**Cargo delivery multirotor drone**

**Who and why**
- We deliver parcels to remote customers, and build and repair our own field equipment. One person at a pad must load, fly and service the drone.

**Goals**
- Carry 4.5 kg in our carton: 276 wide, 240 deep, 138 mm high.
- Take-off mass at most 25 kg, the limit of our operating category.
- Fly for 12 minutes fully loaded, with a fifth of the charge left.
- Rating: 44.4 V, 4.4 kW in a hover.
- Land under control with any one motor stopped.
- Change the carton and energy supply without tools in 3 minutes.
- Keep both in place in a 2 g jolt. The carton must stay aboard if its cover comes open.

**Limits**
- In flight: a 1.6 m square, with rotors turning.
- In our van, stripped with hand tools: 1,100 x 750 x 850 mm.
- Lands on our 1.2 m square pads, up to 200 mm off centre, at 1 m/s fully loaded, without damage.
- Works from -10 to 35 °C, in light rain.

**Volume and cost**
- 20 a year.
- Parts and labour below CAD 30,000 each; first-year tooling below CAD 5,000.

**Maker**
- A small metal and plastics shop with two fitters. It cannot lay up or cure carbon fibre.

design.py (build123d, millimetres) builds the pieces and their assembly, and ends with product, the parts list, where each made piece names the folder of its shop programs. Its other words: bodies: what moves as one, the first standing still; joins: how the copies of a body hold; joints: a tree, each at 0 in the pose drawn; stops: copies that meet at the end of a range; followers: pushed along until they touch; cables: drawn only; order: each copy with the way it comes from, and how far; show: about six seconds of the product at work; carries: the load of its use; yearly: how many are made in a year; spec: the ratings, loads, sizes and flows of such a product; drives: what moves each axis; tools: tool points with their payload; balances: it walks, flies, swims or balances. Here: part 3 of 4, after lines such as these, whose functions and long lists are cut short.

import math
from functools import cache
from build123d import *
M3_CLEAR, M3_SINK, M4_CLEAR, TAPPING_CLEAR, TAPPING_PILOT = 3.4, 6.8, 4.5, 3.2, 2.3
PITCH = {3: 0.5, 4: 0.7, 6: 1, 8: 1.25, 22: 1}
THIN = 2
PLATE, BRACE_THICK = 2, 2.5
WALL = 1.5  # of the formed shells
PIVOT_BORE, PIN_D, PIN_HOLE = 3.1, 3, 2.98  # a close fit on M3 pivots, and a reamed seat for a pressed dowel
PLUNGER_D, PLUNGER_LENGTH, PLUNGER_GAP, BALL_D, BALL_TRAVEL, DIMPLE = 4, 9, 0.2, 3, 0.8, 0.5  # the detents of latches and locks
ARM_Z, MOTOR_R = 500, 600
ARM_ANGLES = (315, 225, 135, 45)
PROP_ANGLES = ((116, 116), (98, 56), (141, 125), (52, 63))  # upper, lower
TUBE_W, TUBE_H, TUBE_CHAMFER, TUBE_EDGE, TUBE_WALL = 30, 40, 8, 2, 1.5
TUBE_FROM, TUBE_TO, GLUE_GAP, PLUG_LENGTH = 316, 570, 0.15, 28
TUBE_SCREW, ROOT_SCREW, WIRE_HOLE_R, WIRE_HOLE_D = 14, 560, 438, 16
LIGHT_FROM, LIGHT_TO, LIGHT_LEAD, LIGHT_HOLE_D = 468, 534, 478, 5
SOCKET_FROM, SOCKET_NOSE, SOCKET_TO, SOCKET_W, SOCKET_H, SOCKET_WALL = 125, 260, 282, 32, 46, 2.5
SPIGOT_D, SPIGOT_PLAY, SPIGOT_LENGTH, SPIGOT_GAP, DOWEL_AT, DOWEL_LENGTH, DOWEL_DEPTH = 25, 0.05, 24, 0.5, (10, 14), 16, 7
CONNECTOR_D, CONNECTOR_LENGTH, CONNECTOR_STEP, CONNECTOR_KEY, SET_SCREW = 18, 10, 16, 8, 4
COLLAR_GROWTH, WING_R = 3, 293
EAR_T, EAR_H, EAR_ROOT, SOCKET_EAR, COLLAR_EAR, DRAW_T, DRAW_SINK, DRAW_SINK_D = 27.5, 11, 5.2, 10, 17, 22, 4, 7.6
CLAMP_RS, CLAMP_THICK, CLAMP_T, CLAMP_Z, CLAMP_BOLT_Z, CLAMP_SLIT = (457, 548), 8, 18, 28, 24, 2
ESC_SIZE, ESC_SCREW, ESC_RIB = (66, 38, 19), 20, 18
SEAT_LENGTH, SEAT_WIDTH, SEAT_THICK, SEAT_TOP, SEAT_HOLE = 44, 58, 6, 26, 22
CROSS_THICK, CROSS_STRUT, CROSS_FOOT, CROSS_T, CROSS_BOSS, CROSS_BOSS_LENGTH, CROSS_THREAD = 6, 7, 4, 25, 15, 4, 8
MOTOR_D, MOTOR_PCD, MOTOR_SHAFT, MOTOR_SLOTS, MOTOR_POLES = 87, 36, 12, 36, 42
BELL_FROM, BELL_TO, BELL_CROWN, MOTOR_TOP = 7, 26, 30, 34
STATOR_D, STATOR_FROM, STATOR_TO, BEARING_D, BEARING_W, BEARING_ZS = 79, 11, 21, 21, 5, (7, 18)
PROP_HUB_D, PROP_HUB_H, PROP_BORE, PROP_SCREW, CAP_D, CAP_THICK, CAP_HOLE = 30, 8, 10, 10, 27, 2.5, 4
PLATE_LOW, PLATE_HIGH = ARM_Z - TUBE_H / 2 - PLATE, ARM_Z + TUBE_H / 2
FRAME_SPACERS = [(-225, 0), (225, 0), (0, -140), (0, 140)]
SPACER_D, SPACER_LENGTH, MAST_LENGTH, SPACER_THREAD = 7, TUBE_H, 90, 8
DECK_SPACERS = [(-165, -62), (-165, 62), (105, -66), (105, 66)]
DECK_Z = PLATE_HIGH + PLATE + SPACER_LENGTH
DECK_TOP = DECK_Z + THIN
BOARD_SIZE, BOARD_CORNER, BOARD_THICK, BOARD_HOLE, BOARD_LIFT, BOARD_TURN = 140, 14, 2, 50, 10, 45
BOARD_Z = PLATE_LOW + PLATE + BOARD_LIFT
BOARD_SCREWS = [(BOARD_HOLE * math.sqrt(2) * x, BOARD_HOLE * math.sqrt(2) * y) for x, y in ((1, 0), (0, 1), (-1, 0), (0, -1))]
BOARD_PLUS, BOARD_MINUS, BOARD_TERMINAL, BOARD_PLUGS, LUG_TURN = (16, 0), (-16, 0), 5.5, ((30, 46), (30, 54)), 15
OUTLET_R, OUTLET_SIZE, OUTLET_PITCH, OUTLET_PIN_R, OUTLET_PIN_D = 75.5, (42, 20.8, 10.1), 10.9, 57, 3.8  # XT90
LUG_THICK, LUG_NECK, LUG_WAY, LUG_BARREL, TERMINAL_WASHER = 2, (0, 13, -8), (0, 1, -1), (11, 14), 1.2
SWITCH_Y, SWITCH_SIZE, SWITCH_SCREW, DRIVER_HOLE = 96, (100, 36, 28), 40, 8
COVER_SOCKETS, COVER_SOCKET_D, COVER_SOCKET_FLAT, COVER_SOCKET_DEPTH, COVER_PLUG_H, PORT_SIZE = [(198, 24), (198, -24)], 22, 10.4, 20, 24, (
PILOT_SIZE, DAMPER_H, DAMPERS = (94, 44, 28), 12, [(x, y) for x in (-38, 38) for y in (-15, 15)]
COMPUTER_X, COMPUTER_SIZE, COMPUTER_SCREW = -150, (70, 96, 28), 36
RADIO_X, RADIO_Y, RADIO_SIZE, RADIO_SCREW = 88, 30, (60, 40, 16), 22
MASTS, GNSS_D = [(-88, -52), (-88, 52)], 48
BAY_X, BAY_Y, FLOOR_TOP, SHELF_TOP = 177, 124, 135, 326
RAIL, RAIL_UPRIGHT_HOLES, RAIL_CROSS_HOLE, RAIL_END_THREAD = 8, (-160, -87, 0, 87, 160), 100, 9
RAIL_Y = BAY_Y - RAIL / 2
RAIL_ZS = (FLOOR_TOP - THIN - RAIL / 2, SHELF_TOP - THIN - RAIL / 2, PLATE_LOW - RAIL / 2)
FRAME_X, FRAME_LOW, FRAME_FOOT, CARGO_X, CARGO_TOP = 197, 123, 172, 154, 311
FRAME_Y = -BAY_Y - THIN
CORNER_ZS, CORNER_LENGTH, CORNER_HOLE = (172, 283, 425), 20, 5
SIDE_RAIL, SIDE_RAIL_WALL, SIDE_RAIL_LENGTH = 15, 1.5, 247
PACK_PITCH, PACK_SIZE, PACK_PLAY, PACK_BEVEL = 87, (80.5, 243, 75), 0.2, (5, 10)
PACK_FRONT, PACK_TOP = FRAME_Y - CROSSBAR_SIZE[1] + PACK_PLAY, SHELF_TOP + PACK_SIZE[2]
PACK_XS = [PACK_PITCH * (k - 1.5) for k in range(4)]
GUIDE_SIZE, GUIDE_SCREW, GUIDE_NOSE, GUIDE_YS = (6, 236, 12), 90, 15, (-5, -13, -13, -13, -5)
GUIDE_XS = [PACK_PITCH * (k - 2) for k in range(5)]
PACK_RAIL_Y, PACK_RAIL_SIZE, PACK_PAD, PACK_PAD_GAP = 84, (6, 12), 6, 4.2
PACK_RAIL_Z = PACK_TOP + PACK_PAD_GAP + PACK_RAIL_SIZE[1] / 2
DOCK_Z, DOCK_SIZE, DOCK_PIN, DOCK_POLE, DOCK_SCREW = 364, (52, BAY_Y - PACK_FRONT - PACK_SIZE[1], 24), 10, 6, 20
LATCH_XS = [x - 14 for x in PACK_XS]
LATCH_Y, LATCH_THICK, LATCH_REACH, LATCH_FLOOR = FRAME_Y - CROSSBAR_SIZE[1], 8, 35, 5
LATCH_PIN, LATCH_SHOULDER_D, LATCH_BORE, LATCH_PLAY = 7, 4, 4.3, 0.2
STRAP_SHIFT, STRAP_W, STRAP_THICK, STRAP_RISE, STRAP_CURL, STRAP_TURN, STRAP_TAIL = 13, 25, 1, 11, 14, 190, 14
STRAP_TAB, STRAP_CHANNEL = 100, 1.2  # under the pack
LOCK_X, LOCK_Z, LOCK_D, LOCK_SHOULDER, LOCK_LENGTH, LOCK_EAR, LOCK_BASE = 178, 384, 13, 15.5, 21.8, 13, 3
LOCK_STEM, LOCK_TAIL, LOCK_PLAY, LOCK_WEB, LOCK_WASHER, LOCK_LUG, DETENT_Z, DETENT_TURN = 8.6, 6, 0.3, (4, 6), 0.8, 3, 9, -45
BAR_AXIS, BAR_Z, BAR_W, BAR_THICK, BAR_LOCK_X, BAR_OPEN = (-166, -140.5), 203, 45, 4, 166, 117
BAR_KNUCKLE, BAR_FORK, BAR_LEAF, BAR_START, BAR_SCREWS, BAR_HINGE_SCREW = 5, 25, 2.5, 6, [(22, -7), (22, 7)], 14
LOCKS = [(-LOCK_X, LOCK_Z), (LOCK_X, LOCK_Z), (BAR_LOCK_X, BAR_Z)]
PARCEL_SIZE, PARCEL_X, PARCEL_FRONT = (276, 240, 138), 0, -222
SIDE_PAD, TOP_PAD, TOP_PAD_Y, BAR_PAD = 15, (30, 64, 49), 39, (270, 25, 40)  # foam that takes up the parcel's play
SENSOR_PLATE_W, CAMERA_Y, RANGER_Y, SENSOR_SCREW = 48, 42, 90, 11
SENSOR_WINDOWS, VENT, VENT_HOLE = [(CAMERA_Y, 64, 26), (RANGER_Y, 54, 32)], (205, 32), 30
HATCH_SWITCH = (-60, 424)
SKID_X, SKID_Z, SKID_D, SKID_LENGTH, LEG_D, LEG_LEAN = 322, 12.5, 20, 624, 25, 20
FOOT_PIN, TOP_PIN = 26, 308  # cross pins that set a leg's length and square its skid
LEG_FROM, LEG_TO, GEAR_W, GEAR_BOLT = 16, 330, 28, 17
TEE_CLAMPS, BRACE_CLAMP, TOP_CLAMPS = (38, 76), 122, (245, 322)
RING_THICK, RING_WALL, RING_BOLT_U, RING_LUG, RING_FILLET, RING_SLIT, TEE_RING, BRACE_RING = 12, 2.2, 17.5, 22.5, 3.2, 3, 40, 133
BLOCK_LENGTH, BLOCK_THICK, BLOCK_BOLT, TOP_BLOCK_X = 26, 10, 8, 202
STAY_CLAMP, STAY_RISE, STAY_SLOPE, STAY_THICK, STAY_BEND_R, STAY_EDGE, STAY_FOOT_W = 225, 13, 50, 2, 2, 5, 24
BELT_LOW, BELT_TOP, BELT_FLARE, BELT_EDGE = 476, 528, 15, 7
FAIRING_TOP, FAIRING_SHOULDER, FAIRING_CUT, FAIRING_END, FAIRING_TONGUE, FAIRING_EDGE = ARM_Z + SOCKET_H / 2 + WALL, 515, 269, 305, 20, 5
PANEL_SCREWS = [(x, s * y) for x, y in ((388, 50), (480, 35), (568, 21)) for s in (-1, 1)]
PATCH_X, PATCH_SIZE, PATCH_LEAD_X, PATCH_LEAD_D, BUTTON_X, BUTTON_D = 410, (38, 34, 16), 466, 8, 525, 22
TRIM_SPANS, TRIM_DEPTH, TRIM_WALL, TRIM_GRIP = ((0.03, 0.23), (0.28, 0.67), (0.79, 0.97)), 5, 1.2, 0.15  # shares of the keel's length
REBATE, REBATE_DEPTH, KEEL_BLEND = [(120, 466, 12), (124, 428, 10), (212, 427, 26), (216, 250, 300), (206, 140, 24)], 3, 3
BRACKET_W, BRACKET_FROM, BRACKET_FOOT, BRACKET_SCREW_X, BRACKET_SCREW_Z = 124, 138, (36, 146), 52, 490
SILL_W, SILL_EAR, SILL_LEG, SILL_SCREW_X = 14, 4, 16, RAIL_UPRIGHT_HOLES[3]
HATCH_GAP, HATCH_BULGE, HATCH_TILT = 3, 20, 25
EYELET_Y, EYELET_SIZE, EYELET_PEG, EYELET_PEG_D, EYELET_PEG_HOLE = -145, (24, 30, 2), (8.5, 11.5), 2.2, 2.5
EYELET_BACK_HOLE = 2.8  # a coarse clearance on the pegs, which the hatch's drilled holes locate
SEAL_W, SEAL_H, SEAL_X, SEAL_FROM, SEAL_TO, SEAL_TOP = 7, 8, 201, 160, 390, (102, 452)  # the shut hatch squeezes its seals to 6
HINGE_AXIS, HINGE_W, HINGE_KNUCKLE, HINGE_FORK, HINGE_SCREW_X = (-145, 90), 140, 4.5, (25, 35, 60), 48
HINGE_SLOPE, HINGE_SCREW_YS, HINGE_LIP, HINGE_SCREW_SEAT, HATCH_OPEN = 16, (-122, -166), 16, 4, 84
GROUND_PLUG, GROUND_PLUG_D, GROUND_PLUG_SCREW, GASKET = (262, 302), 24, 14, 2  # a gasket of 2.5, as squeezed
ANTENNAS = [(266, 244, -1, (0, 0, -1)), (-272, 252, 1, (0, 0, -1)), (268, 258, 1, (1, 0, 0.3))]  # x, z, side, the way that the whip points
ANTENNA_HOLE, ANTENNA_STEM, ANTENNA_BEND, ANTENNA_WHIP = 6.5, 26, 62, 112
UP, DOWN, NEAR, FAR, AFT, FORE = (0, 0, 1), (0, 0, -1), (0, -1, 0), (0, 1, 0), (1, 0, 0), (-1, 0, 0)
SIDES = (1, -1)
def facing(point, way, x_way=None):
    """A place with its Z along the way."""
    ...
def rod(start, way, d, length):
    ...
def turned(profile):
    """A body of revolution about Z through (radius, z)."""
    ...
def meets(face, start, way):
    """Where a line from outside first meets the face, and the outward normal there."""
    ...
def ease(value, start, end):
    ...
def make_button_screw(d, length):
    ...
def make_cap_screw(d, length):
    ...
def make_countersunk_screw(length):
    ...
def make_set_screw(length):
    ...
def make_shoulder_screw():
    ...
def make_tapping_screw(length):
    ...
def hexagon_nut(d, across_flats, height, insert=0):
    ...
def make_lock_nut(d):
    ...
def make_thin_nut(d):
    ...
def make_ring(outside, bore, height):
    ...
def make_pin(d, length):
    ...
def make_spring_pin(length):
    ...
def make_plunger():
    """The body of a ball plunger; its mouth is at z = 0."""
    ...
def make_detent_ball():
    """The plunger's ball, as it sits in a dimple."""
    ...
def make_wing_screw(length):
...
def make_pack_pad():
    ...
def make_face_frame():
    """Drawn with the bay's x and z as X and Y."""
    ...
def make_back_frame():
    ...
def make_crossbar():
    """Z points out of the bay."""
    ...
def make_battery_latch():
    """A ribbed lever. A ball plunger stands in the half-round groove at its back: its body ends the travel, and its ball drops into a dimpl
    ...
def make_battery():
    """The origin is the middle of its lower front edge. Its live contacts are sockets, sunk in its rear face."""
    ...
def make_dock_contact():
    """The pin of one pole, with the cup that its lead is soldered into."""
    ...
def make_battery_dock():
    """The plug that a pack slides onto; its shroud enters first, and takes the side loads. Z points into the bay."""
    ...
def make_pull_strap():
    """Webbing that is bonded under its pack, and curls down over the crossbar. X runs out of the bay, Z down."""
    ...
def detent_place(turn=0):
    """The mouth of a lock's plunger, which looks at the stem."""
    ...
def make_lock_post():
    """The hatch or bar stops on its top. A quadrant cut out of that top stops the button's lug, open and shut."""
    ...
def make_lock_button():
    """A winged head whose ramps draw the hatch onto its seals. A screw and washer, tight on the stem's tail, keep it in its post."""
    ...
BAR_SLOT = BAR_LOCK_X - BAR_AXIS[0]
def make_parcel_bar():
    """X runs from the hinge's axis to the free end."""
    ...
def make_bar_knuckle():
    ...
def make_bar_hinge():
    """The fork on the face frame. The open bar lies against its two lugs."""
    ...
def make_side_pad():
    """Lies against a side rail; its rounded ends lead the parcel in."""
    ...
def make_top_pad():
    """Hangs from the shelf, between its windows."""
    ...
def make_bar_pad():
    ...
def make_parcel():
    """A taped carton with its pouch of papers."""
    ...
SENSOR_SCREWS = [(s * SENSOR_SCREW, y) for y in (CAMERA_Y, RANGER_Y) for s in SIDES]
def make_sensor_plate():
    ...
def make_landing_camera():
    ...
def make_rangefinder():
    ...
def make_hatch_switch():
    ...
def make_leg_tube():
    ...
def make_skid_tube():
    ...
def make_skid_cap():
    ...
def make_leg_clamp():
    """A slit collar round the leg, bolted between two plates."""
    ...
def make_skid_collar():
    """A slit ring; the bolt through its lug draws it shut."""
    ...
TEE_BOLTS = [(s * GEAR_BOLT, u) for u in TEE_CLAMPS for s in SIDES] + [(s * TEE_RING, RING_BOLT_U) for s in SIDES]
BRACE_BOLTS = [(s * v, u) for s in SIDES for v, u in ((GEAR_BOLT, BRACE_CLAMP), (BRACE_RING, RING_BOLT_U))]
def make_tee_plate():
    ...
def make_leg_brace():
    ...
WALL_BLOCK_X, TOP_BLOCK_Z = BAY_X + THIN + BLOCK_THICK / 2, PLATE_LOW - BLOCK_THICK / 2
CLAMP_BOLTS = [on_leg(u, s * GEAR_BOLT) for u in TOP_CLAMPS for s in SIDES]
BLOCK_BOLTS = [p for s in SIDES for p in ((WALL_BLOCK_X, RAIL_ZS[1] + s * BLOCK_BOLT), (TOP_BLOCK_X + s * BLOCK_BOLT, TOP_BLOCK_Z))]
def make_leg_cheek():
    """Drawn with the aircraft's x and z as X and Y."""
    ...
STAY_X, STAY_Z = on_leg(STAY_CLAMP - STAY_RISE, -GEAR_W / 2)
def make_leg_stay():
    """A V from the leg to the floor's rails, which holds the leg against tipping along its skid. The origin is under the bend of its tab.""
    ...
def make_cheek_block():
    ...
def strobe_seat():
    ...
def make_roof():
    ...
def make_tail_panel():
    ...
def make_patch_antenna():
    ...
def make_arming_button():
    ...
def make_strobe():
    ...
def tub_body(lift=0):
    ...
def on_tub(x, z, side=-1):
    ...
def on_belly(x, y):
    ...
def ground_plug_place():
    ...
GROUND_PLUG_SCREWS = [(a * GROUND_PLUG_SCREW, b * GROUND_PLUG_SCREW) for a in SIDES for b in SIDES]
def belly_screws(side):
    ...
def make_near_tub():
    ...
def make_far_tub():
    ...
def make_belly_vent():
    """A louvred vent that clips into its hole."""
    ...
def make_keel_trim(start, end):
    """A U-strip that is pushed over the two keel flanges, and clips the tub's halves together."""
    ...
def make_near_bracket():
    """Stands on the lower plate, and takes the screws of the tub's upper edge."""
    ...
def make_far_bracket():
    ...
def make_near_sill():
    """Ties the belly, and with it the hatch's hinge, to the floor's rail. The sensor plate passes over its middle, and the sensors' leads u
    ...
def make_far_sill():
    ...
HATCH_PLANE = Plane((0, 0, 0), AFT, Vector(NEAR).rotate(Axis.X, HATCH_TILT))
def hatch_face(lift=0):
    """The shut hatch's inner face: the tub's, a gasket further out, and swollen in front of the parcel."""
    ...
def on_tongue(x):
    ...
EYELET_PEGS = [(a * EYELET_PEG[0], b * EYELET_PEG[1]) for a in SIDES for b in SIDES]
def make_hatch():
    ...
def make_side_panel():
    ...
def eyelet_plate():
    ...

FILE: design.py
def make_eyelet():
    """Its four pegs pass through the hatch into the back plate."""
    with BuildPart() as eyelet:
        add(eyelet_plate())
        add([rod((x, y, 0), DOWN, EYELET_PEG_D, WALL + 1.2) for x, y in EYELET_PEGS])
    return eyelet.part


def make_eyelet_back():
    with BuildPart() as back:
        add(eyelet_plate())
        with Locations(*EYELET_PEGS):
            Hole(EYELET_BACK_HOLE / 2)
    return back.part


@cache
def seal_strip(which, side):
    """A strip in the gap between tub and panel: down the nose edge (-1), along the top (0) or down the tail edge (1). The hatch's is a hollow D."""
    half, crown = SEAL_W / 2, HATCH_GAP - SEAL_H
    flat = [(half, -REBATE_DEPTH), (half, HATCH_GAP)]
    outside, inside = [(1.6, crown), (half, crown + 2.5), (half, HATCH_GAP)], [(1, crown + 1.4), (half - 1.4, crown + 3), (half - 1.4, HATCH_GAP - 1.4)]

    def outline(section, x, z):
        point, normal = on_tub(x, z, side)
        across = normal.cross(Vector(UP) if which else Vector(AFT)).normalized()
        return Wire.make_polygon([point + across * a + normal * h for a, h in section + [(-a, h) for a, h in section[::-1]]])
    path = [(which * SEAL_X - which * 3 * ease(k, 8, 12), SEAL_FROM + (SEAL_TO - SEAL_FROM) * k / 12) if which else (SEAL_TOP[0] * (k / 6 - 1), SEAL_TOP[1]) for k in range(13)]
    strip = lambda section: Solid.make_loft([outline(section, *p) for p in path])
    return strip(flat) if side > 0 else strip(outside) - strip(inside)


def hinge_point(along, out, turn=0):
    """y and z of a point that lies along the tongue from the hinge's axis, and out from it."""
    point = Vector(-along, -out).rotate(Axis.Z, turn - HINGE_SLOPE)
    return HINGE_AXIS[0] + point.X, HINGE_AXIS[1] + point.Y


def make_belly_leaf():
    """The hinge's fixed half; its lip stops the open hatch just off the ground."""
    k = HINGE_KNUCKLE
    with BuildPart() as leaf:
        with BuildSketch(Plane.YZ):
            Polygon(hinge_point(-k - 1, 16), hinge_point(-k - 1, -16), hinge_point(-32, -16), hinge_point(-32, 2), hinge_point(-12, 4), align=None)
            Polygon(*[hinge_point(along, out, HATCH_OPEN) for along, out in ((5, k), (HINGE_LIP, k), (HINGE_LIP, k + 3), (0, k + 10), (0, k + 1))], align=None)
        extrude(amount=HINGE_W / 2, both=True)
        for start, end in [sorted((s * a, s * b)) for s in SIDES for a, b in (HINGE_FORK[:2], (HINGE_FORK[2], HINGE_W / 2))]:
            with BuildSketch(Plane.YZ.offset(start)):
                with Locations(HINGE_AXIS):
                    Circle(k)
                Polygon(hinge_point(0, -k + 0.5), hinge_point(-8, -9), hinge_point(-8, k - 0.5), hinge_point(0, k - 0.5), align=None)
            extrude(amount=end - start, dir=AFT)
        add(tub_body(0.05), mode=Mode.SUBTRACT)
        add(rod((-HINGE_W, *HINGE_AXIS), AFT, PIVOT_BORE, 2 * HINGE_W), mode=Mode.SUBTRACT)
        add([rod(point + normal * seat, normal, d, 24) for point, normal in belly_screws(-1) for seat, d in ((-1, TAPPING_CLEAR), (HINGE_SCREW_SEAT, 6.4))], mode=Mode.SUBTRACT)
    return leaf.part


def make_hatch_leaf():
    k = HINGE_KNUCKLE
    with BuildPart() as leaf:
        with BuildSketch(Plane.YZ):
            Polygon(hinge_point(9, k), hinge_point(32, k), hinge_point(32, -14), hinge_point(9, -14), align=None)
        extrude(amount=HINGE_W / 2, both=True)
        add(Solid.extrude(hatch_face(WALL + 0.05), (0, 100, 300)), mode=Mode.SUBTRACT)
        for s in SIDES:
            with BuildSketch(Plane.YZ.offset(s * sum(HINGE_FORK[1:]) / 2)):
                with Locations(HINGE_AXIS):
                    Circle(k - 0.3)
                Polygon(hinge_point(0, k - 1), hinge_point(6, k), hinge_point(12, k), hinge_point(12, -1), hinge_point(0, -2), align=None)
            extrude(amount=(HINGE_FORK[2] - HINGE_FORK[1]) / 2 - 0.3, both=True)
        add(rod((-HINGE_W, *HINGE_AXIS), AFT, PIVOT_BORE, 2 * HINGE_W), mode=Mode.SUBTRACT)
        add([rod(point, normal, TAPPING_PILOT, 14) for point, normal in (on_tongue(s * HINGE_SCREW_X) for s in SIDES)], mode=Mode.SUBTRACT)
    return leaf.part


def plug_flange(thick):
    with BuildPart() as flange:
        with BuildSketch():
            RectangleRounded(2 * GROUND_PLUG_SCREW + 9, 2 * GROUND_PLUG_SCREW + 9, 4)
            Circle(GROUND_PLUG_D / 2, mode=Mode.SUBTRACT)
            with Locations(*GROUND_PLUG_SCREWS):
                Circle(M3_CLEAR / 2, mode=Mode.SUBTRACT)
        extrude(amount=thick)
    return flange.part


def make_ground_plug_gasket():
    return plug_flange(GASKET)


def make_ground_plug():
    """A square-flanged circular connector under its cap."""
    with BuildPart() as plug:
        add(plug_flange(3))
        add(turned([(0, -14), (GROUND_PLUG_D / 2, -14), (GROUND_PLUG_D / 2, 5), (16, 5), (16, 16), (14, 18), (3, 18), (3, 20), (0, 20)]))
    return plug.part


def make_whip_antenna():
    """A bulkhead stem with a knuckle and its whip."""
    way = Vector(UP).rotate(Axis.Y, ANTENNA_BEND)
    with BuildPart() as antenna:
        add(turned([(0, -8), (3, -8), (3, 0), (5.5, 0), (5.5, 12), (4.5, 13), (4.5, ANTENNA_STEM), (0, ANTENNA_STEM)]))
        with Locations((0, 0, ANTENNA_STEM)):
            Sphere(6)
        add(facing((0, 0, ANTENNA_STEM), way) * turned([(0, 0), (4, 0), (4, 22), (6.5, 30), (6, ANTENNA_WHIP - 1), (5, ANTENNA_WHIP), (0, ANTENNA_WHIP)]))
    return antenna.part


# ================================================================ Places

ARMS = [Pos(0, 0, ARM_Z) * Rot(0, 0, angle) for angle in ARM_ANGLES]
FLIPS = (Pos(), Rot(180, 0, 0))
LEGS = (Pos(), Rot(0, 0, 180))
LEG_PLACE = Pos(SKID_X, 0, SKID_Z) * Rot(0, -LEG_LEAN, 0)  # X is w, Y is v, Z is u
HATCH_PLACE = Pos(0, *HINGE_AXIS) * Rot(HATCH_OPEN, 0, 0) * Pos(0, -HINGE_AXIS[0], -HINGE_AXIS[1])
BAR_PLACE = Pos(*BAR_AXIS, BAR_Z) * Rot(0, 0, -BAR_OPEN)
ROTORS = [(k, level) for k in range(len(ARMS)) for level in (0, 1)]
TERMINALS = [Pos(*BOARD_PLUS, BOARD_Z) * Rot(0, 0, LUG_TURN), Pos(*BOARD_MINUS, BOARD_Z) * Rot(0, 0, -LUG_TURN)]
SWITCH_PLACE, PILOT_PLACE, COMPUTER_PLACE = facing((0, SWITCH_Y, PLATE_LOW), DOWN, AFT), Pos(0, 0, DECK_TOP + DAMPER_H), Pos(COMPUTER_X, 0, DECK_TOP)
MODEM_PLACE, RADIO_PLACE = (Pos(RADIO_X, s * RADIO_Y, DECK_TOP) for s in SIDES)
LOCK_PLACES = [facing((x, FRAME_Y, z), NEAR, AFT if x > 0 else FORE) for x, z in LOCKS]
PROP_Z = SEAT_TOP + MOTOR_TOP + PROP_HUB_H / 2


def on_arms(*places):
    return [arm * place for arm in ARMS for place in places]


def on_arm_sides(*places):
    """Each place, and the same turned half round the arm."""
    return on_arms(*[flip * place for flip in FLIPS for place in places])


def along_arm(r):
    return facing((r, 0, 0), AFT, FAR)


def on_motors(*places):
    return on_arm_sides(*[Pos(MOTOR_R, 0, SEAT_TOP) * place for place in places])


def rotor_place(k, level):
    return Pos((ARMS[k] * Pos(MOTOR_R, 0, 0)).position) * Rot(0, 0, PROP_ANGLES[k][level])


def on_bells(*places):
    return [rotor_place(k, level) * FLIPS[level] * Pos(0, 0, SEAT_TOP) * place for k, level in ROTORS for place in places]


def turns_left(k, level):
    return (k + level) % 2 == 0


def propeller_places(left):
    return [rotor_place(k, level) * Pos(0, 0, PROP_Z * SIDES[level]) for k, level in ROTORS if turns_left(k, level) == left]


def on_legs(*places):
    return [leg * place for leg in LEGS for place in places]


def in_leg(*places):
    return on_legs(*[LEG_PLACE * place for place in places])


def from_above(points, z):
    return [Pos(x, y, z) for x, y in points]


def from_below(points, z):
    return [facing((x, y, z), DOWN, AFT) for x, y in points]


def from_near(points, y):
    return [facing((x, y, z), NEAR, AFT) for x, z in points]


def from_far(points, y):
    return [facing((x, y, z), FAR, AFT) for x, z in points]


def antenna_place(x, z, side, way):
    point, normal = on_tub(x, z, side)
    return facing(point, normal, Vector(way) - normal * normal.dot(Vector(way)))


def magnet_place():
    point, normal = meets(hatch_face(), (HATCH_SWITCH[0], -400, HATCH_SWITCH[1]), FAR)
    return facing(point - normal * 0.05, -normal)


if __name__ == "__main__":
    m3x6, m3x8, m3x10, lock_nut = make_button_screw(3, 6), make_button_screw(3, 8), make_button_screw(3, 10), make_lock_nut(3)
    tapping, gear_bolt, plunger, ball = make_tapping_screw(9.5), make_cap_screw(3, 40), make_plunger(), make_detent_ball()
    set_screw, dowel, leg_pin, shoulder_screw = make_set_screw(SET_SCREW), make_pin(PIN_D, DOWEL_LENGTH), make_spring_pin(GEAR_W + 2 * PLATE), make_shoulder_screw()
    cover_socket, cover_plug, panel_nut, side_rail = make_cover_socket(), make_cover_plug(), hexagon_nut(BUTTON_D, 27, 3), make_side_rail()
    socket, coupling, arm_tube, arm_clamp, esc_plate = make_arm_socket(), make_arm_coupling(), make_arm_tube(), make_arm_clamp(), make_controller_plate()
    receptacle, arm_plug, esc, arm_light, arm_grommet = make_arm_receptacle(), make_arm_plug(), make_speed_controller(), make_arm_light(), make_grommet(WIRE_HOLE_D, 13, TUBE_WALL)
    root, cross, spine, seat, cap = make_mount_root(), make_mount_cross(), make_mount_spine(), make_motor_seat(), make_propeller_cap()
    motor_base, stator, bell, bearing = make_motor_base(), make_motor_stator(), make_motor_bell(), make_ring(BEARING_D, MOTOR_SHAFT, BEARING_W)
    left_propeller, right_propeller, top_wing, low_wing = make_left_propeller(), make_right_propeller(), make_wing_screw(16), make_wing_screw(14)
    pillar, board_spacer, mast, outlet, damper, radio, gnss = make_spacer(), make_board_spacer(), make_antenna_mast(), make_arm_outlet(), make_damper(), make_radio(), make_satellite_antenna()
    rail, corner_block, wall, guide, dock, battery, strap = make_bay_rail(), make_corner_block(), make_bay_wall(), make_battery_guide(), make_battery_dock(), make_battery(), make_pull_strap()
    latch, lock_post, lock_button, lock_washer = make_battery_latch(), make_lock_post(), make_lock_button(), make_ring(9, 3.2, LOCK_WASHER)
    eyelet, eyelet_back, hinge_bolt, whip = make_eyelet(), make_eyelet_back(), make_cap_screw(3, 50), make_whip_antenna()
    leg_tube, skid, skid_cap, leg_clamp, collar = make_leg_tube(), make_skid_tube(), make_skid_cap(), make_leg_clamp(), make_skid_collar()
    tee_plate, brace, cheek, cheek_block, contact = make_tee_plate(), make_leg_brace(), make_leg_cheek(), make_cheek_block(), make_dock_contact()
    stay, lug, terminal_washer = make_leg_stay(), make_terminal_lug(), make_ring(11, 5.3, TERMINAL_WASHER)
    side_pad, top_pad = make_side_pad(), make_top_pad()
    esc_r, esc_t, gear_out, brace_out = sum(CLAMP_RS) / 2, CLAMP_T + THIN, GEAR_W / 2 + PLATE, GEAR_W / 2 + BRACE_THICK
    seat_in, seat_out, sensor_z = MOTOR_R - SEAT_LENGTH / 2, MOTOR_R + SEAT_LENGTH / 2, RAIL_ZS[0] - RAIL / 2
    brace_way = lambda s: (0, s * (BRACE_RING - GEAR_BOLT), RING_BOLT_U - BRACE_CLAMP)
    foot_bolts = [(gear_out, v, u) for v, u in TEE_BOLTS] + [(brace_out, v, u) for v, u in BRACE_BOLTS]
    mating_r, stem_end = SOCKET_TO + SPIGOT_LENGTH, LOCK_WEB[0] - LOCK_PLAY / 2
    latches = [(x, RAIL_ZS[1]) for x in LATCH_XS]
    latch_detents, lock_detents = from_near([(x - LATCH_PIN, z) for x, z in latches], FRAME_Y - PLUNGER_LENGTH), [at * detent_place() for at in LOCK_PLACES]
    assembly = Compound(children=[
        Pos(0, 0, PLATE_LOW) * make_lower_plate(),  # Lower plate-1
        Pos(0, 0, PLATE_HIGH) * make_upper_plate(),  # Upper plate-1
        *[at * socket for at in on_arms(Pos(SOCKET_TO, 0, 0))],  # Arm socket
        *[at * m3x8 for at in from_below(socket_screws(), PLATE_LOW) + from_above(socket_screws(), PLATE_HIGH + PLATE)],  # Socket screw
        *[at * receptacle for at in on_arms(along_arm(mating_r))],  # Arm receptacle
        *[at * set_screw for at in on_arms(*from_below([(mating_r + s * CONNECTOR_LENGTH / 2, 0) for s in SIDES], -CONNECTOR_KEY - SET_SCREW))],  # Connector screw
        Pos(*COVER_SOCKETS[0], PLATE_HIGH + PLATE) * cover_socket,  # Roof socket-1
        Pos(*COVER_SOCKETS[1], PLATE_HIGH + PLATE) * cover_socket,  # Charge socket-1
        *[at * panel_nut for at in from_below(COVER_SOCKETS, PLATE_HIGH)],  # Socket nut
        Pos(*COVER_SOCKETS[0], PLATE_HIGH + 2 * PLATE) * cover_plug,  # Roof plug-1
        Pos(*COVER_SOCKETS[1], PLATE_HIGH + 2 * PLATE) * cover_plug,  # Charge plug-1
        *[at * pillar for at in from_above(FRAME_SPACERS, PLATE_LOW + PLATE) + from_above(DECK_SPACERS, PLATE_HIGH + PLATE)],  # Spacer
        *[at * m3x8 for at in from_below(FRAME_SPACERS, PLATE_LOW) + from_above(FRAME_SPACERS, PLATE_HIGH + PLATE)],  # Spacer screw
        *[at * m3x8 for at in from_below(DECK_SPACERS, PLATE_HIGH) + from_above(DECK_SPACERS, DECK_TOP)],  # Deck screw
        *[at * board_spacer for at in from_above(BOARD_SCREWS, PLATE_LOW + PLATE)],  # Board spacer
        *[at * m3x6 for at in from_below(BOARD_SCREWS, PLATE_LOW) + from_above(BOARD_SCREWS, BOARD_Z + BOARD_THICK)],  # Board screw

        Pos(0, 0, BOARD_Z) * Rot(0, 0, BOARD_TURN) * make_distribution_board(),  # Distribution board-1
        *[at * outlet for at in on_arms(Pos(OUTLET_R, 0, BOARD_Z + BOARD_THICK - ARM_Z))],  # Arm outlet
        *[at * lug for at in TERMINALS],  # Terminal lug
        *[at * Pos(0, 0, BOARD_THICK) * terminal_washer for at in TERMINALS],  # Terminal washer
        *[at * Pos(0, 0, BOARD_THICK + TERMINAL_WASHER) * make_button_screw(5, 16) for at in TERMINALS],  # Terminal screw
        *[at * facing((0, 0, -LUG_THICK), DOWN, AFT) * make_lock_nut(5) for at in TERMINALS],  # Terminal nut
        SWITCH_PLACE * make_main_switch(),  # Main switch-1
        *[at * m3x8 for at in from_above(SWITCH_SCREWS, PLATE_LOW + PLATE)],  # Switch screw
        Pos(0, 0, DECK_Z) * make_deck(),  # Deck-1
        *[at * damper for at in from_above(DAMPERS, DECK_TOP)],  # Damper
        *[at * m3x6 for at in from_below(DAMPERS, DECK_Z)],  # Damper screw
        PILOT_PLACE * make_autopilot(),  # Autopilot-1
        COMPUTER_PLACE * make_computer(),  # Mission computer-1
        MODEM_PLACE * radio,  # Modem-1
        RADIO_PLACE * radio,  # Backup radio-1
        *[at * mast for at in from_above(MASTS, DECK_TOP)],  # Antenna mast
        *[at * gnss for at in from_above(MASTS, DECK_TOP + MAST_LENGTH)],  # Satellite antenna
        *[at * m3x8 for at in from_below(COMPUTER_SCREWS + RADIO_SCREWS + MASTS, DECK_Z)],  # Avionics screw

        *[at * coupling for at in on_arms(along_arm(SOCKET_TO))],  # Arm coupling
        *[at * arm_plug for at in on_arms(along_arm(mating_r))],  # Arm plug
        *[at * dowel for at in on_arms(along_arm(SOCKET_TO) * Pos(*DOWEL_AT, DOWEL_DEPTH - DOWEL_LENGTH))],  # Arm dowel
        *[at * make_cap_screw(4, 20) for at in on_arms(*[facing((SOCKET_TO + COLLAR_EAR - DRAW_SINK, s * DRAW_T, 0), AFT) for s in SIDES])],  # Draw screw
        *[at * top_wing for at in on_arms(Pos(WING_R, 0, FAIRING_TOP - ARM_Z) * Rot(0, 0, 70))],  # Upper wing screw
        *[at * low_wing for at in on_arms(facing((WING_R, 0, -SOCKET_H / 2), DOWN, FAR))],  # Lower wing screw
        *[at * arm_tube for at in on_arms(Pos(TUBE_FROM, 0, 0))],  # Arm tube
        *[at * m3x6 for at in on_arms(*from_below([(TUBE_FROM + TUBE_SCREW, 0)], -TUBE_H / 2), *from_far([(ROOT_SCREW, 0)], TUBE_W / 2))],  # Tube screw
        *[at * arm_grommet for at in on_arm_sides(facing((WIRE_HOLE_R, TUBE_W / 2, 0), FAR))],  # Arm grommet
        *[at * arm_light for at in on_arms(*from_below([((LIGHT_FROM + LIGHT_TO) / 2, 0)], -TUBE_H / 2))],  # Arm light
        *[at * arm_clamp for at in on_arms(*map(along_arm, CLAMP_RS))],  # Arm clamp
        *[at * esc_plate for at in on_arm_sides(*from_far([(esc_r, 0)], CLAMP_T))],  # Controller plate
        *[at * esc for at in on_arm_sides(*from_far([(esc_r, 0)], esc_t))],  # Speed controller
        *[at * m3x6 for at in on_arm_sides(*from_near([(esc_r + s * ESC_SCREW, 0) for s in SIDES], CLAMP_T))],  # Controller screw
        *[at * make_cap_screw(3, 45) for at in on_arms(*from_far([(r, s * CLAMP_BOLT_Z) for r in CLAMP_RS for s in SIDES], esc_t))],  # Arm clamp bolt
        *[at * lock_nut for at in on_arms(*from_near([(r, s * CLAMP_BOLT_Z) for r in CLAMP_RS for s in SIDES], -esc_t))],  # Arm clamp nut
        *[at * root for at in on_arms(along_arm(TUBE_TO))],  # Mount root
        *[at * spine for at in on_arms(along_arm(seat_in))],  # Mount spine
        *[at * cross for at in on_arms(along_arm(seat_out))],  # Mount cross
        *[at * make_cap_screw(4, 60) for at in on_arms(along_arm(seat_out + CROSS_THICK + CROSS_BOSS_LENGTH))],  # Spine screw
        *[at * make_cap_screw(3, 12) for at in on_arms(*[facing((MOTOR_R + s * (SEAT_LENGTH / 2 + CROSS_THICK), t, z), (s, 0, 0)) for s in SIDES for t, z in cross_feet()])],  # Cross screw
        *[at * seat for at in on_motors(Pos())],  # Motor seat
        *[at * make_button_screw(4, 12) for at in on_motors(*from_below(motor_screws(), -SEAT_THICK))],  # Motor screw
        *[at * motor_base for at in on_motors(Pos())],  # Motor base
        *[at * stator for at in on_motors(Pos())],  # Motor stator
        *[at * bearing for at in on_motors(*[Pos(0, 0, z) for z in BEARING_ZS])],  # Motor bearing
        *[at * bell for at in on_bells(Pos())],  # Motor bell
        *[at * left_propeller for at in propeller_places(True)],  # Left propeller
        *[at * right_propeller for at in propeller_places(False)],  # Right propeller
        *[at * cap for at in on_bells(Pos(0, 0, MOTOR_TOP + PROP_HUB_H))],  # Propeller cap
        *[at * make_cap_screw(3, 16) for at in on_bells(*[Pos(s * PROP_SCREW, 0, MOTOR_TOP + PROP_HUB_H + CAP_THICK) for s in SIDES])],  # Propeller screw

        *[Pos(0, y, z) * rail for y, z in RAILS + CENTRE_RAILS],  # Bay rail
        *[at * m3x8 for at in from_above(HANGER_SCREWS, PLATE_LOW + PLATE)],  # Hanger screw
        *[facing((x, 0, 0), AFT, FAR) * wall for x in (BAY_X, -BAY_X - THIN)],  # Bay wall
        *[facing((s * (BAY_X + THIN), y, z), (s, 0, 0)) * m3x8 for s in SIDES for y, z in WALL_SCREWS],  # Wall screw
        *[Pos(s * (BAY_X - RAIL / 2), -RAIL_Y, z) * corner_block for s in SIDES for z in CORNER_ZS],  # Corner block
        Pos(0, 0, FLOOR_TOP) * make_cargo_floor(),  # Cargo floor-1
        *[at * Pos(CARGO_X, 0, FLOOR_TOP) * side_rail for at in LEGS],  # Side rail
        *[at * Pos(CARGO_X, 0, FLOOR_TOP) * side_pad for at in LEGS],  # Side pad
        *[at * m3x10 for at in from_above(FLOOR_SCREWS, FLOOR_TOP + SIDE_RAIL_WALL)],  # Floor screw
        Pos() * make_near_sill(),  # Near sill-1
        Pos() * make_far_sill(),  # Far sill-1
        *[at * m3x10 for at in from_below([(a * SILL_SCREW_X, b * RAIL_Y) for a in SIDES for b in SIDES], sensor_z - SILL_EAR)],  # Sill screw
        Pos(0, 0, SHELF_TOP) * make_battery_shelf(),  # Battery shelf-1
        *[Pos(a * PACK_PITCH, b * TOP_PAD_Y, SHELF_TOP - THIN) * top_pad for a in SIDES for b in SIDES],  # Top pad
        *[at * m3x8 for at in from_above(SHELF_SCREWS, SHELF_TOP)],  # Shelf screw
        *[Pos(x, y, SHELF_TOP) * guide for x, y in zip(GUIDE_XS, GUIDE_YS)],  # Battery guide
        *[at * tapping for at in from_below(GUIDE_SCREWS, SHELF_TOP - THIN)],  # Guide screw
        Pos(0, PACK_RAIL_Y, PACK_RAIL_Z) * make_pack_rail(),  # Pack rail-1
        Pos(0, PACK_RAIL_Y, PACK_TOP + PACK_PAD_GAP) * make_pack_pad(),  # Pack pad-1
        facing((0, BAY_Y + THIN, 0), NEAR, AFT) * make_back_frame(),  # Back frame-1
        *[at * m3x8 for at in from_far(FRAME_SCREWS, BAY_Y + THIN)],  # Back frame screw
        *[at * dock for at in from_near([(x, DOCK_Z) for x in PACK_XS], BAY_Y)],  # Battery dock
        *[at * contact for at in from_near([(x + s * DOCK_PIN, DOCK_Z) for x in PACK_XS for s in SIDES], BAY_Y)],  # Dock contact
        *[at * m3x8 for at in from_far(DOCK_SCREWS, BAY_Y + THIN)],  # Dock screw
        facing((0, -BAY_Y, 0), NEAR, AFT) * make_face_frame(),  # Face frame-1
        *[at * m3x8 for at in from_near(FRAME_SCREWS[:2] + FRAME_SCREWS[4:] + CORNER_SCREWS, FRAME_Y)],  # Face frame screw
        facing((0, LATCH_Y, RAIL_ZS[1]), NEAR, AFT) * make_crossbar(),  # Crossbar-1
        *[at * make_countersunk_screw(16) for at in from_near(FRAME_SCREWS[2:4], LATCH_Y)],  # Crossbar screw
        *[at * make_button_screw(3, 16) for at in from_near(CROSSBAR_BOLTS, LATCH_Y)],  # Crossbar bolt
        *[at * lock_nut for at in from_far(CROSSBAR_BOLTS + LOCK_BOLTS, -BAY_Y)],  # Frame nut
        *[at * plunger for at in latch_detents],  # Latch pin
        *[at * ball for at in latch_detents],  # Latch ball
        *[at * latch for at in from_near(latches, LATCH_Y)],  # Battery latch
        *[at * shoulder_screw for at in from_near(latches, LATCH_Y - LATCH_FLOOR - LATCH_PLAY)],  # Latch screw
        *[at * lock_post for at in LOCK_PLACES],  # Lock post
        *[at * m3x10 for at in from_near(LOCK_BOLTS, FRAME_Y - LOCK_BASE)],  # Lock bolt
        *[at * plunger for at in lock_detents],  # Lock plunger
        *[at * ball for at in lock_detents],  # Lock ball
        *[at * tapping for at in from_far(BAR_HINGE_SCREWS, -BAY_Y)],  # Fitting screw
        *[at * lock_button for at in LOCK_PLACES],  # Lock button
        *[at * lock_washer for at in from_far(LOCKS, FRAME_Y - stem_end)],  # Lock washer
        *[at * tapping for at in from_far(LOCKS, FRAME_Y - stem_end + LOCK_WASHER)],  # Lock screw
        Pos(*BAR_AXIS, BAR_Z) * make_bar_hinge(),  # Bar hinge-1
        Pos(*BAR_AXIS, BAR_Z + BAR_W / 2) * hinge_bolt,  # Bar bolt-1
        facing((*BAR_AXIS, BAR_Z - BAR_W / 2), DOWN) * lock_nut,  # Bar nut-1
        BAR_PLACE * make_bar_knuckle(),  # Bar knuckle-1
        BAR_PLACE * facing((0, -BAR_LEAF, 0), NEAR, AFT) * make_parcel_bar(),  # Parcel bar-1
        BAR_PLACE * Pos(BAR_SLOT / 2, -BAR_LEAF, 0) * make_bar_pad(),  # Bar pad-1
        *[BAR_PLACE * at * make_tapping_screw(13) for at in from_near(BAR_SCREWS, -BAR_LEAF - BAR_THICK)],  # Bar screw
        facing((HATCH_SWITCH[0], FRAME_Y, HATCH_SWITCH[1]), NEAR) * make_hatch_switch(),  # Hatch switch-1
        facing((HATCH_SWITCH[0], -BAY_Y, HATCH_SWITCH[1]), FAR) * make_thin_nut(8),  # Hatch switch nut-1
        Pos(0, 0, sensor_z) * make_sensor_plate(),  # Sensor plate-1
        *[at * m3x8 for at in from_above(SENSOR_SCREWS, sensor_z) + from_below([(0, s * RAIL_Y) for s in SIDES], sensor_z - THIN)],  # Sensor screw
        facing((0, CAMERA_Y, sensor_z - THIN), DOWN, AFT) * make_landing_camera(),  # Landing camera-1
        facing((0, RANGER_Y, sensor_z - THIN), DOWN, AFT) * make_rangefinder(),  # Rangefinder-1
        *[Pos(x, PACK_FRONT, SHELF_TOP) * battery for x in PACK_XS],  # Battery
        *[facing((x + STRAP_SHIFT, PACK_FRONT + STRAP_TAB, SHELF_TOP + STRAP_CHANNEL), DOWN, NEAR) * strap for x in PACK_XS],  # Pull strap
        Pos(PARCEL_X, PARCEL_FRONT + PARCEL_SIZE[1] / 2, FLOOR_TOP) * make_parcel(),  # Parcel-1

        *[at * leg_tube for at in in_leg(Pos(0, 0, LEG_FROM))],  # Leg tube
        *[at * skid for at in in_leg(facing((0, -SKID_LENGTH / 2, 0), FAR))],  # Skid tube
        *[at * skid_cap for at in in_leg(*[facing((0, s * SKID_LENGTH / 2, 0), (0, s, 0)) for s in SIDES])],  # Skid cap
        *[at * collar for at in in_leg(*[facing((0, s * v, 0), NEAR, AFT) for s in SIDES for v in (TEE_RING, BRACE_RING)])],  # Skid collar
        *[at * leg_clamp for at in in_leg(*[Pos(0, 0, u) for u in (*TEE_CLAMPS, BRACE_CLAMP, STAY_CLAMP)], *[Pos(0, 0, u) * Rot(0, 0, 90) for u in TOP_CLAMPS])],  # Leg clamp
        *[at * tee_plate for at in in_leg(*[facing((w, 0, 0), AFT, FAR) for w in (GEAR_W / 2, -gear_out)])],  # Tee plate
        *[at * brace for at in in_leg(*[facing((w, s * (BRACE_RING + GEAR_BOLT) / 2, (BRACE_CLAMP + RING_BOLT_U) / 2), AFT, brace_way(s)) for w in (GEAR_W / 2, -brace_out) for s in SIDES])],  # Leg brace
        *[at * gear_bolt for at in in_leg(*[facing((w, v, u), AFT) for w, v, u in foot_bolts])],  # Foot bolt
        *[at * lock_nut for at in in_leg(*[facing((-w, v, u), FORE) for w, v, u in foot_bolts])],  # Foot nut
        *[at * leg_pin for at in in_leg(facing((-gear_out, 0, FOOT_PIN), AFT), facing((0, -gear_out, TOP_PIN), FAR))],  # Leg pin
        *[at * cheek for at in on_legs(*from_near([(0, 0)], gear_out), *from_near([(0, 0)], -GEAR_W / 2))],  # Leg cheek
        *[at * cheek_block for at in on_legs(facing((WALL_BLOCK_X, 0, RAIL_ZS[1]), AFT, UP), Pos(TOP_BLOCK_X, 0, TOP_BLOCK_Z))],  # Cheek block
        *[at * make_cap_screw(3, 20) for at in on_legs(facing((WALL_BLOCK_X + BLOCK_THICK / 2, 0, RAIL_ZS[1]), AFT))],  # Tie screw
        *[at * m3x10 for at in from_above(LEG_HANGERS, PLATE_LOW + PLATE)],  # Leg hanger screw
        *[at * gear_bolt for at in on_legs(*from_near(CLAMP_BOLTS + BLOCK_BOLTS, -gear_out))],  # Cheek bolt
        *[at * lock_nut for at in on_legs(*from_far(CLAMP_BOLTS + BLOCK_BOLTS, gear_out))],  # Cheek nut
        *[at * stay for at in on_legs(Pos(STAY_X, 0, STAY_Z) * Rot(0, -STAY_SLOPE, 0))],  # Leg stay
        *[at * m3x10 for at in on_legs(*[facing((BAY_X + THIN + STAY_THICK, y, z), AFT) for y, z in STAY_SCREWS])],  # Stay screw
        *[at * make_cap_screw(3, 35) for at in in_leg(*[facing((GEAR_W / 2, s * GEAR_BOLT, STAY_CLAMP), AFT) for s in SIDES])],  # Stay bolt
        *[at * lock_nut for at in in_leg(*[facing((-GEAR_W / 2 - STAY_THICK, s * GEAR_BOLT, STAY_CLAMP), FORE) for s in SIDES])],  # Stay nut

        Pos() * make_roof(),  # Roof-1
        Pos(0, 0, BELT_TOP) * make_tail_panel(),  # Tail panel-1
        *[at * m3x10 for at in from_above(PANEL_SCREWS, BELT_TOP + THIN)],  # Panel screw
        *[at * lock_nut for at in from_below(PANEL_SCREWS, BELT_TOP - WALL)],  # Panel nut
        Pos(PATCH_X, 0, BELT_TOP + THIN) * make_patch_antenna(),  # Patch antenna-1
        Pos(PATCH_LEAD_X, 0, BELT_TOP + THIN) * make_grommet(PATCH_LEAD_D, 4, THIN),  # Panel grommet-1
        Pos(BUTTON_X, 0, BELT_TOP + THIN) * make_arming_button(),  # Arming button-1
        facing((BUTTON_X, 0, BELT_TOP - WALL), DOWN) * panel_nut,  # Button nut-1
        facing(*strobe_seat()) * make_strobe(),  # Strobe-1
        Pos() * make_near_tub(),  # Near tub-1
        Pos() * make_far_tub(),  # Far tub-1
        facing(*on_belly(*VENT)) * make_belly_vent(),  # Belly vent-1
        *[facing(*spot) * tapping for spot in belly_screws(1)],  # Far belly screw
        Pos() * make_keel_trim(*TRIM_SPANS[0]),  # Nose trim-1
        Pos() * make_keel_trim(*TRIM_SPANS[1]),  # Belly trim-1
        Pos() * make_keel_trim(*TRIM_SPANS[2]),  # Tail trim-1
        Pos() * make_near_bracket(),  # Near bracket-1
        Pos() * make_far_bracket(),  # Far bracket-1
        *[at * tapping for at in from_below(BRACKET_FEET, PLATE_LOW)],  # Bracket screw
        *[facing(*on_tub(s * BRACKET_SCREW_X, BRACKET_SCREW_Z, side)) * tapping for side in SIDES for s in SIDES],  # Tub screw
        ground_plug_place() * make_ground_plug_gasket(),  # Ground plug gasket-1
        ground_plug_place() * Pos(0, 0, GASKET) * make_ground_plug(),  # Ground plug-1
        *[ground_plug_place() * at * make_button_screw(3, 12) for at in from_above(GROUND_PLUG_SCREWS, GASKET + 3)],  # Ground plug screw
        *[ground_plug_place() * at * lock_nut for at in from_below(GROUND_PLUG_SCREWS, -WALL - 0.4)],  # Ground plug nut
        *[antenna_place(*spot) * whip for spot in ANTENNAS],  # Whip antenna
        *[antenna_place(*spot) * facing((0, 0, -WALL - 0.2), DOWN) * make_thin_nut(6) for spot in ANTENNAS],  # Antenna nut
        Rot(0, 0, 180) * HATCH_PLANE.location * make_side_panel(),  # Side panel-1
        Pos() * seal_strip(-1, 1),  # Panel front tape-1
        Pos() * seal_strip(0, 1),  # Panel top tape-1
        Pos() * seal_strip(1, 1),  # Panel rear tape-1
        Pos() * make_belly_leaf(),  # Belly leaf-1
        *[facing(point + normal * HINGE_SCREW_SEAT, normal) * make_tapping_screw(16) for point, normal in belly_screws(-1)],  # Belly screw
        *[facing((s * HINGE_W / 2, *HINGE_AXIS), (s, 0, 0)) * hinge_bolt for s in SIDES],  # Hinge bolt
        *[facing((s * HINGE_FORK[0], *HINGE_AXIS), (-s, 0, 0)) * lock_nut for s in SIDES],  # Hinge nut
        HATCH_PLACE * HATCH_PLANE.location * make_hatch(),  # Hatch-1
        HATCH_PLACE * make_hatch_leaf(),  # Hatch leaf-1
        *[HATCH_PLACE * facing(point - normal * 0.05, -normal) * tapping for point, normal in (on_tongue(s * HINGE_SCREW_X) for s in SIDES)],  # Tongue screw
        *[HATCH_PLACE * at * eyelet for at in from_near(LOCKS[:2], EYELET_Y)],  # Eyelet
        *[HATCH_PLACE * at * eyelet_back for at in from_far(LOCKS[:2], EYELET_Y + WALL)],  # Eyelet back
        HATCH_PLACE * magnet_place() * make_pin(8, 3),  # Hatch magnet-1
        HATCH_PLACE * seal_strip(-1, -1),  # Hatch front seal-1
        HATCH_PLACE * seal_strip(0, -1),  # Hatch top seal-1
        HATCH_PLACE * seal_strip(1, -1),  # Hatch rear seal-1
    ])


# ================================================================ The product

def copies(name, *numbers):
    return [f"{name}-{n}" for n in numbers]


def batch(name, count, index=0):
    """The copies of the index-th set of count."""
    return copies(name, *range(count * index + 1, count * index + count + 1))


def made(name, material, finish, **more):
    return {name: {"folder": name.lower().replace(" ", "_"), "material": material, "finish": finish, **more}}


def bought(name, what, finish, grams, material="ABS", **more):
    return {name: {"bought": what, "finish": finish, "grams": grams, "material": material, **more}}


def standard(what, finish, *names):
    return {name: {"bought": what, "finish": finish} for name in names}


def locked(what, finish, *names):
    return standard(what + " with thread-lock patch", finish, *names)


def thread(d, start, end, male=False):
    return {"male": male, "d": d, "pitch": PITCH[d], "from": list(start), "to": list(end)}


def taps(points, d=3, depth=7):
    return [thread(d, (x, y, 0), (x, y, depth)) for x, y in points]


def union(*parts):
    return {name: entry for part in parts for name, entry in part.items()}


ALUMINIUM, ALLOY, LAMINATE, STEEL = "aluminium 6061-T6", "aluminium 7075-T6", "phenolic laminate", "stainless steel 304"
WHITE, CARBON, BLACK, RED, BRIGHT = "#f1f0f6 plastic", "#1e1e21 plastic", "#19191b anodised", "#c8241c anodised", "aluminium"
MOTOR = "brushless outrunner motor 87 x 34, 36 slots 42 poles, 150 rpm/V, 48 V 40 A 1700 W"
CONNECTOR = "keyed circular connector 18 mm, 2 x 80 A and 4 signal contacts"
DOCK = "shrouded, keyed, floating blind-mate plug, 2 x 160 A and 3 data contacts"
PLUNGER = "smooth ball plunger 4 x 9, ball 3, 10 to 16 N"
ROOF_LINK, CHARGE_LINK = (f"screw-locked panel connector pair M22 x 1, {what}" for what in ("key A, 6 signal contacts and a coaxial one", "key B, 2 x 30 A and 2 data contacts"))
FOAM, FASTENER = "self-adhesive hollow D-seal 7 x 8, soft EPDM foam, 0.05 N/mm at 25%", "self-adhesive mushroom-head fastener, a mated pair 6 thick, cut 7 wide"
TRIMS = ("Nose trim", "Belly trim", "Tail trim")

PIECES = union(
    *[made(name, "ASA", WHITE) for name in ("Roof", "Near tub", "Far tub", "Hatch", "Side panel")],
    *[made(name, LAMINATE, CARBON) for name in ("Deck", "Controller plate", "Bay wall", "Cargo floor", "Battery shelf", "Back frame", "Face frame", "Sensor plate")],
    *[made(name, ALLOY, BLACK) for name in ("Lower plate", "Upper plate", "Tee plate", "Leg brace", "Leg cheek", "Leg tube", "Skid tube")],
    made("Tail panel", LAMINATE, "#4a4b50 plastic"),
    *[made(name, ALUMINIUM, BRIGHT) for name in ("Arm socket", "Arm coupling", "Arm clamp", "Propeller cap")],
    *[made(name, ALUMINIUM, BLACK) for name in ("Arm tube", "Motor seat", "Bay rail", "Corner block", "Crossbar", "Side rail", "Pack rail", "Leg clamp", "Skid collar", "Cheek block", "Antenna mast", "Parcel bar")],
    *[made(name, ALUMINIUM, RED) for name in ("Mount root", "Mount cross", "Mount spine", "Spacer")],
    *[made(name, "PA12", WHITE) for name in ("Lock post", "Lock button", "Eyelet", "Eyelet back", "Belly leaf", "Hatch leaf")],
    *[made(name, "PA12", CARBON) for name in ("Bar hinge", "Bar knuckle", "Near bracket", "Far bracket", "Near sill", "Far sill", "Battery guide")],
    made("Battery latch", "PA12", "#c01c24 plastic"), made("Pull strap", "fabric", "#e0c81e fabric"),
    made("Distribution board", "FR4", "green plastic"), made("Leg stay", "aluminium 5052-H32", BLACK),
    bought("Motor base", MOTOR, BLACK, 45, ALUMINIUM, threads=taps(motor_screws(), 4)), bought("Motor stator", MOTOR, "copper", 120, "electrical steel M270-35A"),
    bought("Motor bearing", MOTOR, "steel", 6, "bearing steel 100Cr6"),
    bought("Motor bell", MOTOR, "#2a2a2e paint", 98, ALUMINIUM, threads=[thread(3, (s * PROP_SCREW, 0, MOTOR_TOP), (s * PROP_SCREW, 0, MOTOR_TOP - 7)) for s in SIDES]),
    bought("Left propeller", "carbon propeller 23 x 8.8 inch, anticlockwise", "#4b4b52 plastic", 58, LAMINATE),
    bought("Right propeller", "carbon propeller 23 x 8.8 inch, clockwise", "#4b4b52 plastic", 58, LAMINATE),
    bought("Speed controller", "sensorless speed controller 52 V 60 A with current limit and input fuse, potted, with bullet plugs on its leads", BLACK, 74, ALUMINIUM, threads=taps([(s * ESC_SCREW, 0) for s in SIDES], depth=6)),
    bought("Arm plug", CONNECTOR, CARBON, 9, "PA6-GF30"), bought("Arm receptacle", CONNECTOR + ", receptacle", CARBON, 9, "PA6-GF30"),
    bought("Arm light", "self-adhesive LED position light 12 V 1 W", CARBON, 4, "PC"), bought("Strobe", "self-adhesive LED anti-collision strobe 12 V 3 W", "#c9ccd2 plastic", 14, "PC"),
    bought("Arm grommet", "rubber grommet for a 16 mm hole", "black rubber", 1, "rubber EPDM"), bought("Panel grommet", "rubber grommet for an 8 mm hole", "black rubber", 1, "rubber EPDM"),
    bought("Upper wing screw", "wing screw M4 x 16 with nylon locking patch", BLACK, 4, STEEL, threads=[thread(4, (0, 0, 0), (0, 0, -16), True)]),
    bought("Lower wing screw", "wing screw M4 x 14 with nylon locking patch", BLACK, 4, STEEL, threads=[thread(4, (0, 0, 0), (0, 0, -14), True)]),
    bought("Board spacer", "hexagon spacer M3 x 10, tapped through", "brass", 2, "brass C360", threads=taps([(0, 0)], depth=BOARD_LIFT)),
    bought("Arm outlet", "XT90 connector pair, board socket and cable plug, 90 A", "yellow plastic", 16, "PA6"),
    bought("Terminal lug", "tubular cable lug 25 mm2, M5, 45 degrees", "nickel", 9, "copper"), bought("Terminal washer", "conical washer DIN 6796 M5, pressed flat", "stainless steel", 0.7, STEEL),
    bought("Main switch", "latching MOSFET main switch 60 V 350 A with two fused ideal-diode inputs, precharge, charging input, and volt and current sensors on CAN", BLACK, 190, ALUMINIUM, threads=taps(SWITCH_TAPS)),
    *[bought(f"{name} socket", what, BLACK, 12, "PA6-GF30", threads=[thread(COVER_SOCKET_D, (0, 0, 0), (0, 0, -COVER_SOCKET_DEPTH), True)]) for name, what in (("Roof", ROOF_LINK), ("Charge", CHARGE_LINK))],
    bought("Roof plug", ROOF_LINK, CARBON, 14, "PA6-GF30"), bought("Charge plug", CHARGE_LINK, CARBON, 14, "PA6-GF30"),
    bought("Autopilot", "flight controller module with three inertial units, barometer, two supply inputs and switched light outputs, 5 V 3 W", "#e06a14 plastic", 80, threads=taps(DAMPERS)),
    bought("Damper", "soft silicone ball damper 14 x 12, 0.7 N/mm, M3 male and female", "black rubber", 2, "silicone", threads=taps([(0, 0)], depth=5) + [thread(3, (0, 0, DAMPER_H), (0, 0, DAMPER_H + 5), True)]),
    bought("Mission computer", "mission computer 12 V 7 W in a finned case, with 5 V USB outputs", BLACK, 140, ALUMINIUM, threads=taps(COMPUTER_TAPS)),
    bought("Modem", "cellular modem 5 V 2 W", BRIGHT, 45, ALUMINIUM, threads=taps(RADIO_TAPS)), bought("Backup radio", "telemetry radio 900 MHz 5 V 2 W", BRIGHT, 40, ALUMINIUM, threads=taps(RADIO_TAPS)),
    bought("Satellite antenna", "satellite receiver with antenna and compass, 5 V 0.5 W, M3 stud", WHITE, 30, threads=[thread(3, (0, 0, 0), (0, 0, -6), True)]),
    bought("Patch antenna", "self-adhesive satellite patch antenna 38 x 34", CARBON, 30),
    bought("Whip antenna", "swivel whip antenna with M6 bulkhead stem", CARBON, 18, threads=[thread(6, (0, 0, 0), (0, 0, -8), True)]),
    bought("Arming button", "momentary arming and stop button M22 x 1, 48 V 2 A", "chrome", 22, STEEL, threads=[thread(BUTTON_D, (0, 0, 0), (0, 0, -19), True)]),
    *[bought(name, "panel nut M22 x 1", "nickel", 4, "brass C360", threads=taps([(0, 0)], BUTTON_D, 3)) for name in ("Button nut", "Socket nut")],
    bought("Belly vent", "snap-in louvred vent for a 30 mm hole", CARBON, 4, "PA6"), bought("Pack pad", "self-adhesive EPDM foam strip 6 x 6 with a slippery skin", "black foam", 3, "foam"),
    *[bought(name, f"self-adhesive firm polyethylene foam 45 kg/m3 with a slippery skin, {size}", "black foam", grams, "foam")
      for name, size, grams in (("Side pad", "15 x 15 x 247", 3), ("Top pad", "30 x 64 x 49", 4), ("Bar pad", "270 x 25 x 40", 12))],
    bought("Hatch switch", "reed switch M8, 100 V 0.5 A", CARBON, 8, "PA6", threads=[thread(8, (0, 0, 0), (0, 0, -12), True)]),
    bought("Ground plug", "flanged circular ground-supply connector with cap, 60 V 23 A", BLACK, 45, ALUMINIUM), bought("Ground plug gasket", "flange gasket for a circular connector, 2.5 thick", "black rubber", 1, "rubber EPDM"),
    bought("Landing camera", "landing camera 5 V 1 W", CARBON, 35, threads=taps(SENSOR_TAPS)), bought("Rangefinder", "laser rangefinder 5 V 0.7 W", CARBON, 22, threads=taps(SENSOR_TAPS)),
    bought("Battery", "hard-cased lithium battery pack 22.2 V 14 Ah 15 C with protection and balancing board, thermistor, and shrouded sockets for power and data", "#1a1a1d plastic", 1740),
    bought("Battery dock", DOCK, CARBON, 16, "PA6-GF30", threads=taps(DOCK_TAPS)), bought("Dock contact", DOCK, "brass", 3, "brass C360"),
    bought("Parcel", "cardboard parcel", "#a9805c card", 2500, "card", prop=True), bought("Skid cap", "rubber end cap for 20 mm tube", "black rubber", 4, "rubber EPDM"),
    *[bought(f"{panel} {edge} {kind}", what, "white foam", 1, "foam") for panel, kind, what in (("Hatch", "seal", FOAM), ("Panel", "tape", FASTENER)) for edge in ("front", "top", "rear")],

    *[bought(name, "edge trim, a U-section clip with steel core, for 3 mm", "#e4e3ea plastic", grams, "TPE", flexible=True) for name, grams in zip(TRIMS, (11, 21, 10))],
    locked("ISO7380 M3x6", "stainless steel", "Board screw", "Damper screw", "Controller screw", "Tube screw"),
    locked("ISO7380 M3x8", "stainless steel", "Socket screw", "Spacer screw", "Deck screw", "Switch screw", "Avionics screw", "Hanger screw", "Wall screw",
           "Shelf screw", "Back frame screw", "Dock screw", "Face frame screw", "Sensor screw"),
    locked("ISO7380 M3x10", "stainless steel", "Leg hanger screw", "Stay screw", "Floor screw", "Sill screw"), locked("ISO7380 M4x12", "stainless steel", "Motor screw"),
    locked("ISO4762 M4x20", "stainless steel", "Draw screw"), locked("ISO4026 M3x4", "stainless steel", "Connector screw"),
    locked("ISO4762 M3x12", "stainless steel", "Cross screw"), locked("ISO4762 M3x16", "#d8503a paint", "Propeller screw"), locked("ISO4762 M3x20", "stainless steel", "Tie screw"),
    locked("ISO4762 M4x60", "stainless steel", "Spine screw"), locked("ISO10642 M3x16", "stainless steel", "Crossbar screw"),
    standard("ISO7380 M3x10", "stainless steel", "Panel screw", "Lock bolt"), standard("ISO7380 M3x16", "stainless steel", "Crossbar bolt"),
    standard("ISO7380 M3x12", "stainless steel", "Ground plug screw"), standard("ISO7380 M5x16", "stainless steel", "Terminal screw"),
    standard("ISO4762 M3x35", "stainless steel", "Stay bolt"), standard("ISO4762 M3x40", "stainless steel", "Foot bolt", "Cheek bolt"), standard("ISO4762 M3x45", "#d8503a paint", "Arm clamp bolt"),
    standard("ISO10511 M3", "#d8503a paint", "Arm clamp nut"), standard("ISO7040 M5", "stainless steel", "Terminal nut"),
    standard("ISO10511 M3", "stainless steel", "Foot nut", "Cheek nut", "Stay nut", "Panel nut", "Frame nut", "Ground plug nut", "Hinge nut", "Bar nut"),  # a hinge's nut is run up only until it touches
    standard("ISO4035 M6", "stainless steel", "Antenna nut"), standard("ISO4035 M8", "stainless steel", "Hatch switch nut"),  # panel nuts and studs go in with liquid thread-locker
    standard("TAPPING 2.9x13", "stainless steel", "Bar screw"), standard("TAPPING 2.9x16", "stainless steel", "Belly screw"),
    standard("TAPPING 2.9x9.5", "stainless steel", "Guide screw", "Fitting screw", "Bracket screw", "Tub screw", "Far belly screw", "Tongue screw", "Lock screw"),
    *[bought(name, PLUNGER, "stainless steel", grams, STEEL) for name, grams in (("Latch pin", 0.5), ("Latch ball", 0.1), ("Lock plunger", 0.5), ("Lock ball", 0.1))],
    bought("Latch screw", "shoulder screw with thread-lock patch, shoulder 4, M3 x 5", "stainless steel", 1.5, STEEL, threads=[thread(3, (0, 0, -LATCH_FLOOR - LATCH_PLAY), (0, 0, -LATCH_FLOOR - LATCH_PLAY - 5), True)]),
